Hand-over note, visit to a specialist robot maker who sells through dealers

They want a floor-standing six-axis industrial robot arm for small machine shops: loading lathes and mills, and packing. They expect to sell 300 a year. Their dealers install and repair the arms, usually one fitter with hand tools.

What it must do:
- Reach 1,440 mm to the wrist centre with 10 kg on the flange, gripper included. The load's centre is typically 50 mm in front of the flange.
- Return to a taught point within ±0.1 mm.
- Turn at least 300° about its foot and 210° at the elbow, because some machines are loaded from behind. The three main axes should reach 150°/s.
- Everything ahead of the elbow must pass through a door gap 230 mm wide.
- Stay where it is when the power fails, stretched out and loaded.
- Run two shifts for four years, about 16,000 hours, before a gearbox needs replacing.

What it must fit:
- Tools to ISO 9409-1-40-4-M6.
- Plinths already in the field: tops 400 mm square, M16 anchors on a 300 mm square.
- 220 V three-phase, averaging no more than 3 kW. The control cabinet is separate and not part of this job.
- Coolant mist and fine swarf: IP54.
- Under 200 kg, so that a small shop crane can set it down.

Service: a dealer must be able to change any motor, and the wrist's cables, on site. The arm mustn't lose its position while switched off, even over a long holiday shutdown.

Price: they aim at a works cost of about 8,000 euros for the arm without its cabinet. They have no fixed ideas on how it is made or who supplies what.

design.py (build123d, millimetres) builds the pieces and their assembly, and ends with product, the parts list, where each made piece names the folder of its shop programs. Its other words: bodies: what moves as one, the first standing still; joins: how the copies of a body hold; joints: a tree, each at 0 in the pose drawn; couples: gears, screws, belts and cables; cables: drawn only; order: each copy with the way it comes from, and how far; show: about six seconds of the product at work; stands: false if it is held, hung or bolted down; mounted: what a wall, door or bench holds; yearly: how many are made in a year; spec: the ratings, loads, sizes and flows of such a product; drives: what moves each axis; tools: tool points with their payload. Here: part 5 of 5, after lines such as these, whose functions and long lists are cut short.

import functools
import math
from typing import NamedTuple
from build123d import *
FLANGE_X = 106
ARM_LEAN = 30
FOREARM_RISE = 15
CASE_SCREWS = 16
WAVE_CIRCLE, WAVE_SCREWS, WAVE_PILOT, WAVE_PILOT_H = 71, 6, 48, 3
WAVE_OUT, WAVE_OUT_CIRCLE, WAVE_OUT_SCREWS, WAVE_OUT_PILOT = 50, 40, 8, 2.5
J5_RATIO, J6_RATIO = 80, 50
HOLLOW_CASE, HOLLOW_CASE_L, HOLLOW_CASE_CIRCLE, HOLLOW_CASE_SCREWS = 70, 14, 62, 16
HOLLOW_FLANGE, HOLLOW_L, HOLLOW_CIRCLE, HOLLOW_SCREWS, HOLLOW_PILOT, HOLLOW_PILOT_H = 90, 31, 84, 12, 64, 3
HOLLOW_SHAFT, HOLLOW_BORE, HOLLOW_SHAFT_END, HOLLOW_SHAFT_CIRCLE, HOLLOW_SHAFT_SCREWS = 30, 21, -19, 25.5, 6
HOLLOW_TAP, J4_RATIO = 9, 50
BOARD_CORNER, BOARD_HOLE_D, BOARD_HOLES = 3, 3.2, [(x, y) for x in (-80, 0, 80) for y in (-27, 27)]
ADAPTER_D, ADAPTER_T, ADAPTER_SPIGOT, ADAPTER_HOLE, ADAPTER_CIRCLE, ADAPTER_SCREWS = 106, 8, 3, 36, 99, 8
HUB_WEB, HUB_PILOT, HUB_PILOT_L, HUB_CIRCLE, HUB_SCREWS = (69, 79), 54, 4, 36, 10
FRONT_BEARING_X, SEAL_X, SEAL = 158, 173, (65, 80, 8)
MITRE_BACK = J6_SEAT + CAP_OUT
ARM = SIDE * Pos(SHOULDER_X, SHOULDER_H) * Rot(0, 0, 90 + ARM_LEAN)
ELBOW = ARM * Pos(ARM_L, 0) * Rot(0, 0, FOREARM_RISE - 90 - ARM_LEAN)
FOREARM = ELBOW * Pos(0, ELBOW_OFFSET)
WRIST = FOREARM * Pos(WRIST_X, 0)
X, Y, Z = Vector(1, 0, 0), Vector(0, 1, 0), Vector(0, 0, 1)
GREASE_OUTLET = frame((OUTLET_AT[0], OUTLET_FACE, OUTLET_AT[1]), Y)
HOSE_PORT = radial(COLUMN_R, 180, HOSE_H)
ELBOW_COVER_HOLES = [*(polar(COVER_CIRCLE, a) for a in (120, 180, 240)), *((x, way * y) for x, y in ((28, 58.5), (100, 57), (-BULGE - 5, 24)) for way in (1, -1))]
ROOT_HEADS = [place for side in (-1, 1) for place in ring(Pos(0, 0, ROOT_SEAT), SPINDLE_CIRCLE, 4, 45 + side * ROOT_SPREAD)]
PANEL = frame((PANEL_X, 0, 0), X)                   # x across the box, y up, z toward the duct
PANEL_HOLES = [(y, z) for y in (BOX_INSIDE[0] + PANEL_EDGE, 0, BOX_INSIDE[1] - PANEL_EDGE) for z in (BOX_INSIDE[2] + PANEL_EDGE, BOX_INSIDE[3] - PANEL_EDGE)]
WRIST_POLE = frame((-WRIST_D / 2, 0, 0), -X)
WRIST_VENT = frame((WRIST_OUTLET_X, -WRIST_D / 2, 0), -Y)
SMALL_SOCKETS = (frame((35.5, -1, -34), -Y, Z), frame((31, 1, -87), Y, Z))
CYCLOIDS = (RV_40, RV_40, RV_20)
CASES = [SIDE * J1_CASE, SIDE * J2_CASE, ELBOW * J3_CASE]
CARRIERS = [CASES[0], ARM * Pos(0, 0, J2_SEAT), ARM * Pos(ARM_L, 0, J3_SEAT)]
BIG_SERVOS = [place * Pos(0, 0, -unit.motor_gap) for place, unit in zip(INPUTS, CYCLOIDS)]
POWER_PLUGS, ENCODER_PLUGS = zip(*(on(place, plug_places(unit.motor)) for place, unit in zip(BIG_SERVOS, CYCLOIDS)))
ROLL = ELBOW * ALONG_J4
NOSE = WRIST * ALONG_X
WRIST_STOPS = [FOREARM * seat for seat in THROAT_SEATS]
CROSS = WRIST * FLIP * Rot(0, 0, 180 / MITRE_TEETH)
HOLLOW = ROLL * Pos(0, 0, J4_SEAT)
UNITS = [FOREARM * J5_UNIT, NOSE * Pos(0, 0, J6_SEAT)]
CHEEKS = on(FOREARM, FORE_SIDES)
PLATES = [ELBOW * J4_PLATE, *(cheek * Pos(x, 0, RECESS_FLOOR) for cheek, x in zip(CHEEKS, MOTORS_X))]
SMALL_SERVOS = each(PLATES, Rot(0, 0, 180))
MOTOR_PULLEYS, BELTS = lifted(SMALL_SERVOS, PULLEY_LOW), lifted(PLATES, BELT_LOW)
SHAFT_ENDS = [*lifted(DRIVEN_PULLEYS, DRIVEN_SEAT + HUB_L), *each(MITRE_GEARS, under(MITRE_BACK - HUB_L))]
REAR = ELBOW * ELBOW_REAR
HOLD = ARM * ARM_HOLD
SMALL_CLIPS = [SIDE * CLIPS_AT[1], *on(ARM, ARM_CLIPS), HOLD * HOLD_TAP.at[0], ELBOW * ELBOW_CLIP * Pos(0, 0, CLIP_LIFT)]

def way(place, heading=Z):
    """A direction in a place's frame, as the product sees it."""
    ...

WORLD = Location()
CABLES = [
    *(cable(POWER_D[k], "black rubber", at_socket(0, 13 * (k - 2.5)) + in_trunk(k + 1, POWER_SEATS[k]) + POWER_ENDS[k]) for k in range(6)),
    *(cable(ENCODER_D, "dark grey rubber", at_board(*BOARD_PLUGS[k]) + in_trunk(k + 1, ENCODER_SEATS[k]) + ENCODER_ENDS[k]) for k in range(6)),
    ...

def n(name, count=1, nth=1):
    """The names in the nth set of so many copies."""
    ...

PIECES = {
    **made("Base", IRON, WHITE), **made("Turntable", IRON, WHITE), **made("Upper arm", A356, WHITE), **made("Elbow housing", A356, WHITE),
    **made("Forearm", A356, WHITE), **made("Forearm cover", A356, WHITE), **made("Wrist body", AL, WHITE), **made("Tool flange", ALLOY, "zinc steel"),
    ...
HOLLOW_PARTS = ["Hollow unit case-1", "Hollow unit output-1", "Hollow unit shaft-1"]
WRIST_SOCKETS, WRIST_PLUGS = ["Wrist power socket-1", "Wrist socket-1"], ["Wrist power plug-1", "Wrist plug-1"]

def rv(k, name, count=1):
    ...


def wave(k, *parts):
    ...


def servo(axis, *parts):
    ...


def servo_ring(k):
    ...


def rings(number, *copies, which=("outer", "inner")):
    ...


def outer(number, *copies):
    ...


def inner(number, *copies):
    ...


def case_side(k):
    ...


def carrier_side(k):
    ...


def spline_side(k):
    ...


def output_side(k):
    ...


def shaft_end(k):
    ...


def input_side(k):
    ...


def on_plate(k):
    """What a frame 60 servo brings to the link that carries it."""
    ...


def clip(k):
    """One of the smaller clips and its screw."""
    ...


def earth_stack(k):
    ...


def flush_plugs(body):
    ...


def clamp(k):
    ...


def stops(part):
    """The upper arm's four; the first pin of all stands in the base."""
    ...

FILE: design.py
BODIES = {
    "base": ["Base-1", *carrier_side(0)],
    "turntable": ["Turntable-1", *case_side(0), *case_side(1), *flush_plugs("turntable"), "J1 lip seal-1", "Hatch plug-1", "Tube grommet-1", "Harness clip-1", "Clip screw-1", *clip(1), "Sling label-1"],
    "upper arm": ["Upper arm-1", *carrier_side(1), *n("Hub plate", 2), *carrier_side(2), *stops("pin"), *stops("buffer"), "Lobed plate-1", *n("Cup washer", 2), *n("Lobed plate screw", 2), *n("Hole plug", 3),
                  *flush_plugs("upper arm"), *n("Port grommet", 2), "Harness bracket-1", *n("Bracket washer", 2), *n("Bracket screw", 2), *clip(2), *clip(3), *clip(4), *earth_stack(2)],
    "elbow": ["Elbow housing-1", *case_side(2), "Sling label-2", "Clip spacer-1", *clip(5), *WRIST_SOCKETS, *n("Wrist socket screw", 8), *WRIST_PLUGS, "J4 collar-1", *n("Collar screw", 8), *outer(6911), "Lip seal-1",
              "J4 adapter-1", *n("Adapter screw", ADAPTER_SCREWS), "Hollow unit case-1", *n("Hollow case screw", HOLLOW_CASE_SCREWS), "J4 motor plate-1", *on_plate(0),
              *n("Guard spacer", 3), "Belt guard-1", "Guard screw-1", *clamp(1), "Elbow gasket-1", "Elbow cover-1", *n("Elbow cover screw", len(ELBOW_COVER_HOLES))],
    "forearm": ["Forearm-1", "J4 spindle-1", *n("Spindle screw", 8), *inner(6911), "Cable liner-1", "J4 hub-1", *n("J4 hub screw", HUB_SCREWS), "Hollow unit output-1",
                *n("Hollow output screw", HOLLOW_SCREWS), *spline_side(0), *outer(6813), *n("Motor plate", 2), *on_plate(1), *on_plate(2), *clamp(2), *n("Wrist buffer", 2),
                *n("Forearm gasket", 2), *n("Forearm cover", 2), *n("Forearm cover screw", 12)],
    "wrist": ["Wrist body-1", *flush_plugs("wrist"), "Trunnion O-ring-1", "Cap O-ring-1", *output_side(0), "Trunnion-1", *n("Trunnion screw", 4), *inner(6813), *spline_side(1), "Shaft seal-3", *outer(6801, 5, 6)],
    "flange": ["Tool flange-1", *output_side(1)],
    **{f"J{k + 1} rotor": [*servo(k, "rotor"), *rv(k, "Reducer {} input gear"), f"Draw screw, thread lock-{k + 1}"] for k in range(3)},
    **{f"J{k + 3} rotor": [*servo(k + 2, "rotor"), f"Motor pulley-{k}", f"Pulley set screw, thread lock-{k}"] for k in (1, 2, 3)},
    "J4 input": ["Hollow unit shaft-1", "J4 pulley-1", *n("Pulley screw, thread lock", HOLLOW_SHAFT_SCREWS)],
    "J5 input": [*input_side(0), "Driven pulley-1", *shaft_end(1)],
    "J6 input": [*input_side(1), "Mitre gear-2", *shaft_end(4)],
    "J6 cross shaft": ["Cross shaft-1", *n("Stub key", 2, 2), *inner(6801, 5, 6), "Driven pulley-2", "Mitre gear-1", *shaft_end(2), *shaft_end(3)],
}


def hinge(name, parent, body, place, axis=Z, limits=None):
    return {"name": name, "type": "hinge", "on": parent, "moves": body, "at": list(place.position), "axis": list(way(place, axis)), **({"range": limits} if limits else {})}


SQUARE = ARM_LEAN - FOREARM_RISE
JOINTS = [
    hinge("J1", "base", "turntable", CASES[0], -Z, [-167, 167]),
    hinge("J2", "turntable", "upper arm", CASES[1], Z, [-155 - ARM_LEAN, 90 - ARM_LEAN]),
    hinge("J3", "upper arm", "elbow", CASES[2], Z, [SQUARE - 75, SQUARE + 165]),
    hinge("J4", "elbow", "forearm", ROLL * Pos(0, 0, FRONT_BEARING_X), Z, [-190, 190]),
    hinge("J5", "forearm", "wrist", WRIST, Z, [-130, 130]),
    hinge("J6", "wrist", "flange", UNITS[1], Z, [-360, 360]),
    hinge("J1 rotor", "turntable", "J1 rotor", BIG_SERVOS[0], -Z),
    hinge("J2 rotor", "turntable", "J2 rotor", BIG_SERVOS[1]),
    hinge("J3 rotor", "elbow", "J3 rotor", BIG_SERVOS[2]),
    hinge("J4 input", "elbow", "J4 input", HOLLOW),
    hinge("J4 rotor", "elbow", "J4 rotor", SMALL_SERVOS[0], -Z),
    hinge("J5 input", "forearm", "J5 input", UNITS[0], -Z),
    hinge("J5 rotor", "forearm", "J5 rotor", SMALL_SERVOS[1]),
    hinge("J6 input", "wrist", "J6 input", UNITS[1]),
    hinge("J6 cross shaft", "wrist", "J6 cross shaft", CROSS * Pos(0, 0, MITRE_BACK)),
    hinge("J6 rotor", "forearm", "J6 rotor", SMALL_SERVOS[2]),
]


def geared(follows, drive, ratio, between, **more):
    return {"follows": follows, "drive": drive, "ratio": ratio, "between": between, **more}


COUPLES = [
    *(geared(f"J{k + 1} rotor", f"J{k + 1}", sign * CYCLOIDS[k].ratio, rv(k, "Reducer {} input gear") + rv(k, f"Reducer {{}} {part}"), unit=True)
      for k, (sign, part) in enumerate(((-1, "carrier"), (1, "carrier"), (-1, "carrier")))),
    geared("J4 input", "J4", -J4_RATIO, ["Hollow unit shaft-1", "Hollow unit output-1"], unit=True),
    {"follows": "J4 rotor", "drive": "J4 input", "between": ["Motor pulley-1", "J4 pulley-1"], "belt": "J4 belt-1"},
    geared("J5 input", "J5", -J5_RATIO, wave(0, "Wave generator", "Flexspline"), unit=True),
    {"follows": "J5 rotor", "drive": "J5 input", "between": ["Motor pulley-2", "Driven pulley-1"], "belt": "J5 belt-1"},
    geared("J6 input", "J6", -J6_RATIO, wave(1, "Wave generator", "Flexspline"), unit=True),
    geared("J6 cross shaft", "J6 input", -1, ["Mitre gear-1", "Mitre gear-2"]),
    {"follows": "J6 rotor", "drive": "J6 cross shaft", "between": ["Motor pulley-3", "Driven pulley-2"], "belt": "J6 belt-1"},
]
# J1 to J3 have their reducers' ratings, the torque for 6,000 hours at 15 rpm; their servos alone would give more
RATINGS = ((412, 1029, 169), (412, 1029, 169), (167, 412, 169), (24, 50, 301), (29, 56, 220), (20, 44, 743))      # rated and peak N m, degrees a second
DRIVES = [{"joint": f"J{k + 1}", "by": servo(k, "stator", "rotor"), "rated": rated, "peak": peak, "speed": speed, "brake": True} for k, (rated, peak, speed) in enumerate(RATINGS)]
DRIVES[5]["with"] = "J5"        # bending J5 rolls the mitre gears, so the controller turns J6's servo with it; the couples leave that out

PRESSED = [
    *zip(n("Case dowel", 3), ("Turntable-1", "Turntable-1", "Elbow housing-1")), *zip(n("Carrier dowel", 3), ("Base-1", "Upper arm-1", "Upper arm-1")),
    *((plug, "Upper arm-1") for plug in n("Hole plug", 3)), ("Lip seal-1", "J4 collar-1"), *((piece, "Turntable-1") for piece in ("J1 lip seal-1", "Tube grommet-1", "Hatch plug-1")),
    *((grommet, "Upper arm-1") for grommet in n("Port grommet", 2)), *((piece, "Base-1") for piece in ("Hose grommet-1", *n("Drain plug", 4))), ("Drain plug-5", "Box chassis-1"),
    ("Stop pin-1", "Base-1"), *((pin, "Upper arm-1") for pin in stops("pin")), ("J1 stop buffer-1", "Stop pin-1"), *zip(stops("buffer"), stops("pin")),
    (*outer(6911), "J4 collar-1"), (*inner(6813), "Trunnion-1"), *zip(n("Shaft seal", 3), ("Bearing cap-1", "Bearing cap-2", "Trunnion-1")),
    *(pair for k, seats in enumerate((("Bearing cap-1", "Input shaft-1"), ("Bearing cap-2", "Input shaft-2"), ("Trunnion-1", "Cross shaft-1"))) for pair in zip(rings(6801, 2 * k + 1, 2 * k + 2), 2 * seats)),
]


# ---------------------------------------------------------------- order of assembly
def put(names, place=None, travel=0, heading=Z):
    """One step: these copies come in from that far along the place's z."""
    return {"put": [names] if isinstance(names, str) else names, **({"from": list(way(place, heading)), "travel": travel} if place else {})}


def put_round(names, place, *moves):
    """One step by several moves, listed from the seat outward."""
    return {"put": names, "path": [list(way(place, move)) for move in moves]}


def group(name, steps, place, travel, heading=Z):
    return [{"group": name, "steps": steps}, put(f"@{name}", place, travel, heading)]


def cycloid_steps(k):
    """Dowel, reducer, servo and plugs, onto the casting that carries the case."""
    case, nth = CASES[k], k + 1
    reducer = [put(rv(k, "Reducer {} case") + rv(k, "Reducer {} carrier") + rv(k, "Reducer {} input gear")), put(rv(k, "Spigot O-ring {}"), case, 30, -Z), put(rv(k, "Carrier O-ring {}"), case, 20)]
    return [
        put(f"Case dowel-{nth}", case, 40), put(f"Sealing ring-{nth}", case, 40, -Z), put(f"Grease plug-{nth}", case, 40, -Z),
        *group(f"J{nth} reducer", reducer, case, 120), put(rv(k, "Case screw {}", CASE_SCREWS), case, 80),
        *group(f"J{nth} servo", [put(servo(k)), put(servo_ring(k), case, 70)], case, 150, -Z), put(n("Servo screw M8", 4, nth), case, 260, -Z),
        put(f"Draw screw, thread lock-{nth}", case, 100), put(f"Power plug-{nth}", POWER_PLUGS[k], 12), put(f"Encoder plug-{nth}", ENCODER_PLUGS[k], 12),
    ]


def end_steps(k):
    return [put(name, SHAFT_ENDS[k - 1], 40) for name in shaft_end(k)]


def hub_steps(k, travel):
    return [put(rv(k, f"Hub {part} {{}}", 6), CARRIERS[k], travel) for part in ("washer", "screw")]


def clip_steps(k):
    return [put(name, SMALL_CLIPS[k - 1], 40) for name in clip(k)]


def wave_steps(k):
    """A wrist unit with its cap, input shaft and output O-ring."""
    unit, nth = UNITS[k], k + 1
    # The bearing behind the seal is pressed onto its shaft first; the other goes on last, by a sleeve that bears on both rings, with the shaft's end on the anvil
    shaft = [put(f"Input shaft-{nth}"), put(rings(6801, 2 * k + 2), unit, 40, -Z)]
    cap = [put(f"Bearing cap-{nth}"), put(f"Shaft seal-{nth}", unit, 15), *group(f"J{k + 5} input shaft", shaft, unit, 45), put(rings(6801, 2 * k + 1), unit, 20, -Z),
           put(f"Wave generator key-{nth}", unit, 50, X), put(f"Stub key-{nth}", unit, 50, X)]
    return [*cap, put(f"Input O-ring-{nth}", unit, 30), put(wave(k), unit, 40), put(f"Wave generator screw, thread lock-{nth}", unit, 40), put(f"Output O-ring-{nth}", unit, 10)]


def belt_steps(k, plate_name, travel):
    """A frame 60 servo on its plate, with its pulley and belt."""
    plate, nth = PLATES[k], k + 1
    drive = [put(plate_name), put(servo(k + 3), plate, 50, -Z), put(n("Wrist servo screw", 4, nth), plate, 120, -Z), put(f"Motor pulley-{nth}", plate, 40),
             put(f"Pulley set screw, thread lock-{nth}", MOTOR_PULLEYS[k], 40, Y),
             *(put(f"Small {kind} plug-{nth}", SMALL_SERVOS[k] * socket, 12) for kind, socket in zip(("power", "encoder"), SMALL_SOCKETS))]
    return [
        *group(f"J{k + 4} servo", drive, plate, travel + 100), put(n("Motor plate washer", 4, nth), plate, travel), put(n("Motor plate screw", 4, nth), plate, travel),
        {"put": [f"J{k + 4} belt-1"], "in_place": "wound"},     # an endless belt, laid round the servo's pulley and slipped over the other while the plate is slid in
    ]


def cheek_steps(k):
    """A wrist belt drive and its cover."""
    cheek = CHEEKS[k - 1]
    return [put(f"Driven pulley-{k}", cheek, 30), *end_steps(k), *belt_steps(k, f"Motor plate-{k}", 50),
            put(f"Forearm gasket-{k}", cheek, 40), put(f"Forearm cover-{k}", cheek, 40), put(n("Forearm cover screw", 6, k), cheek, 50)]


TURNTABLE_STEPS = [
    put("Turntable-1"), put("J1 lip seal-1", CASES[0], 20), put(flush_plugs("turntable"), CASES[0], 50), *cycloid_steps(0), put("Hatch plug-1", WORLD, 30), put("Tube grommet-1", WORLD, 60),
    put("Harness clip-1", WORLD, 60), put("Clip screw-1", WORLD, 60), *clip_steps(1), *cycloid_steps(1), put("Sling label-1", BIG_SERVOS[1], 20, -Z),
]
ARM_STEPS = [
    put("Upper arm-1"), put(["Carrier dowel-2", "Carrier dowel-3"], ARM, 30, -Z), *(put(stops(part), ARM, 60, -Z) for part in ("pin", "buffer")),
    put(flush_plugs("upper arm"), ARM, 30, -Y), put(n("Port grommet", 2), ARM, 30, -Z), *clip_steps(2), *clip_steps(3), *(put(name, ARM, 40, -Z) for name in earth_stack(2)),
    *group("harness bracket", [put("Harness bracket-1"), *clip_steps(4)], HOLD, 30), put(n("Bracket washer", 2), HOLD, 140), put(n("Bracket screw", 2), HOLD, 140),
    put("Lobed plate-1", ARM, 20), put(n("Cup washer", 2), ARM, 20), put(n("Lobed plate screw", 2), ARM, 30),
]
ELBOW_STEPS = [
    put("Elbow housing-1"), put(WRIST_SOCKETS, ELBOW, 30, -Z), put(n("Wrist socket screw", 8), ELBOW, 30, -Z), put("Clip spacer-1", ELBOW, 30, -Z), *clip_steps(5),
    put(WRIST_PLUGS, ELBOW, 12, -Z), *cycloid_steps(2), put("Sling label-2", BIG_SERVOS[2], 20, -Z),
    *group("collar", [put("J4 collar-1"), put(rings(6911), ROLL, 50), put("Lip seal-1", ROLL, 30)], ROLL, 30), put(n("Collar screw", 8), ROLL, 70),
]
TRUNNION_STEPS = [
    put("Trunnion-1"), put(rings(6813), CROSS, 50, -Z), put("Trunnion O-ring-1", CROSS, 15, -Z), put("Shaft seal-3", CROSS, 30, -Z),
    *group("cross shaft", [put("Cross shaft-1"), put(rings(6801, 5), CROSS, 20, -Z), put("Stub key-3", CROSS, 15, X)], CROSS, 80, -Z), put(rings(6801, 6), CROSS, 20),
    put("Stub key-4", CROSS, 50, X), put("Mitre gear-1", CROSS, 40, -Z), *end_steps(3),
]
FOREARM_STEPS = [
    put("Forearm-1"), *(put(name, FOREARM, 40) for name in clamp(2)), *(put(name, seat, 60) for name, seat in zip(n("Wrist buffer", 2), WRIST_STOPS)),
    *group("wrist body", [put("Wrist body-1"), *(put(plug, WRIST * port, 20) for plug, port in zip(flush_plugs("wrist"), (WRIST_POLE, WRIST_VENT)))], NOSE, 120),
    *group("J5 unit", wave_steps(0), FOREARM, 60), put(n("Unit screw", WAVE_SCREWS), FOREARM, 40), put(n("Output screw", WAVE_OUT_SCREWS), CROSS, 120),
    *group("trunnion", TRUNNION_STEPS, CROSS, 80), put(n("Trunnion screw", 4), CROSS, 60),
    *group("J6 unit", [*wave_steps(1), put("Mitre gear-2", NOSE, 30, -Z), *end_steps(4), put("Cap O-ring-1", NOSE, 40, -Z)], NOSE, 70), put(n("Unit screw", WAVE_SCREWS, 2), NOSE, 60),
    put("Tool flange-1", NOSE, 20), put(n("Output screw", WAVE_OUT_SCREWS, 2), NOSE, 50),
    *cheek_steps(1), *cheek_steps(2),
]
J4_DRIVE_STEPS = [
    *group("J4 unit", [put(HOLLOW_PARTS), put("J4 hub-1", ROLL, 20), put(n("Hollow output screw", HOLLOW_SCREWS), REAR, 60), put("Cable liner-1", ROLL, 100)], REAR, 180),
    put("J4 adapter-1", REAR, 130), put(n("Hollow case screw", HOLLOW_CASE_SCREWS), REAR, 130), put(n("Adapter screw", ADAPTER_SCREWS), REAR, 130),
    put("J4 pulley-1", REAR, 110), put(n("Pulley screw, thread lock", HOLLOW_SHAFT_SCREWS), REAR, 110), *belt_steps(0, "J4 motor plate-1", 130),
    put(n("Guard spacer", 2), REAR, 130), put("Belt guard-1", REAR, 90), put(["Guard screw-1", "Guard spacer-3"], REAR, 100), *(put(name, REAR, 70) for name in clamp(1)),
    put("J4 spindle-1", ROLL, 130), put(n("J4 hub screw", HUB_SCREWS), ROLL, 150),
]
PANEL_STEPS = [
    put("Connector plate-1"), put(n("Cable socket", 2), PANEL, 30, -Z), put(n("Socket screw", 8), PANEL, 50, -Z), put(n("Cell holder", 2), PANEL, 50, -Z), put(n("Cell holder nut", 2), PANEL, 50),
    put(n("Board spacer", len(BOARD_HOLES)), PANEL, 30), put("Encoder board-1", PANEL, 30), put(n("Board screw", len(BOARD_HOLES)), PANEL, 30),
]
ORDER = [
    put("Base-1"), put(n("Drain plug", 4), WORLD, 20, -Z), put("Hose grommet-1", HOSE_PORT, 20),
    *group("loop guide", [put("Guide floor-1"), put("Guide band-1", WORLD, 20), put("Guide tray-1", WORLD, 50)], WORLD, 180), put(n("Guide screw", 3), WORLD, 180),
    put("Stop pin-1", WORLD, 70), put("J1 stop buffer-1", WORLD, 70), put_round(["Harness clip-2"], WORLD, Z * 15, X * -140), put("Clip screw-2", WORLD, 180), put("Carrier dowel-1", WORLD, 90),
    put("Hose fitting-1", WORLD, 120, -Z), put("Outlet fitting-1", GREASE_OUTLET, 30),
    *group("turntable", TURNTABLE_STEPS, WORLD, 100), *hub_steps(0, 160),
    *group("upper arm", ARM_STEPS, ARM, 140), put(n("Hub plate", 2), ARM, 120), *hub_steps(1, 120),
    *group("elbow", ELBOW_STEPS, ARM, 60, -Z), *hub_steps(2, 100), put(n("Hole plug", 3), ARM, 30),
    *J4_DRIVE_STEPS, *group("forearm", FOREARM_STEPS, ROLL, 30),
    *(put_round(n("Spindle screw", len(ROOT_HEADS))[k::4], ROLL * Rot(0, 0, 45 + 90 * k), Z * 30, X * 90) for k in range(4)),
    put("Elbow gasket-1", REAR, 20), put("Elbow cover-1", REAR, 20), put(n("Elbow cover screw", len(ELBOW_COVER_HOLES)), REAR, 30),
    *group("box", [put("Box chassis-1"), put("Box frame-1", WORLD, 180), put("Box hood-1", WORLD, 180), put("Drain plug-5", WORLD, 20, -Z)], PANEL, 30, -Z), put(n("Box screw", 4), PANEL, 110, -Z),
    *(put(name, PANEL, 110, -Z) for name in earth_stack(1)), put("Box gasket-1", PANEL, 50, -Z),
    *group("connector plate", PANEL_STEPS, PANEL, 90, -Z), put(n("Connector plate screw", len(PANEL_HOLES)), PANEL, 70, -Z),
    put(n("Backup cell", 2), PANEL, 80, -Z), put(n("Cell holder cap", 2), PANEL, 40, -Z),
]

product = {
    "name": "Six-axis industrial robot arm",
    "yearly": 300,
    "pieces": PIECES,
    "bodies": BODIES,
    "joins": [["Box hood-1", "Box chassis-1", "weld"], ["Box frame-1", "Box hood-1", "weld"], ["Box frame-1", "Box chassis-1", "weld"], *([*pair, "press"] for pair in PRESSED),
              ["Guide band-1", "Guide floor-1", "weld"], ["Guide tray-1", "Guide band-1", "weld"], [*outer(6813), "Forearm-1", "glue"],
              *([f"Sling label-{k}", *servo(k, "encoder"), "glue"] for k in (1, 2)),
              *([f"Small {kind} plug-{k}", f"Servo 60 {part}-{k}", "snap"] for kind, part in (("power", "stator"), ("encoder", "encoder")) for k in (1, 2, 3))],
    "joints": JOINTS,
    "couples": COUPLES,
    "drives": DRIVES,
    "tools": [{"on": "Tool flange-1", "at": list((NOSE * Pos(0, 0, FLANGE_X)).position), "payload_kg": 10}],
    "cables": CABLES,
    "order": ORDER,
    "show": [
        {"move": {"J1": -55, "J2": -55, "J3": 5, "J4": 0, "J5": -55, "J6": -90}, "seconds": 1.4},
        {"move": {"J2": -72, "J3": 7, "J5": -40}, "seconds": 0.6},
        {"move": {"J1": 0, "J2": -25, "J3": 35, "J4": 90, "J5": 60, "J6": 90}, "seconds": 1.2},
        {"move": {"J1": 115, "J2": -72, "J3": 7, "J4": 180, "J5": 40, "J6": 270}, "seconds": 1.6},
        {"move": {"J1": 0, "J2": 0, "J3": 0, "J4": 0, "J5": 0, "J6": 0}, "seconds": 1.6},
    ],
    "stands": False,
    "mounted": ["Base-1"],
    # IP54: gaskets close the box and the covers, a lip seal the J1 gap, and grommets the ways of harness and hose; trough and box drain through filter plugs, the open upper arm through a hole
    "spec": {"grams": 170000, "volts": 220, "watts": 3000, "ip": 54, "mates": [["Tool flange-1", "PCD 40"], ["Base-1", "holes 300"]]},
}
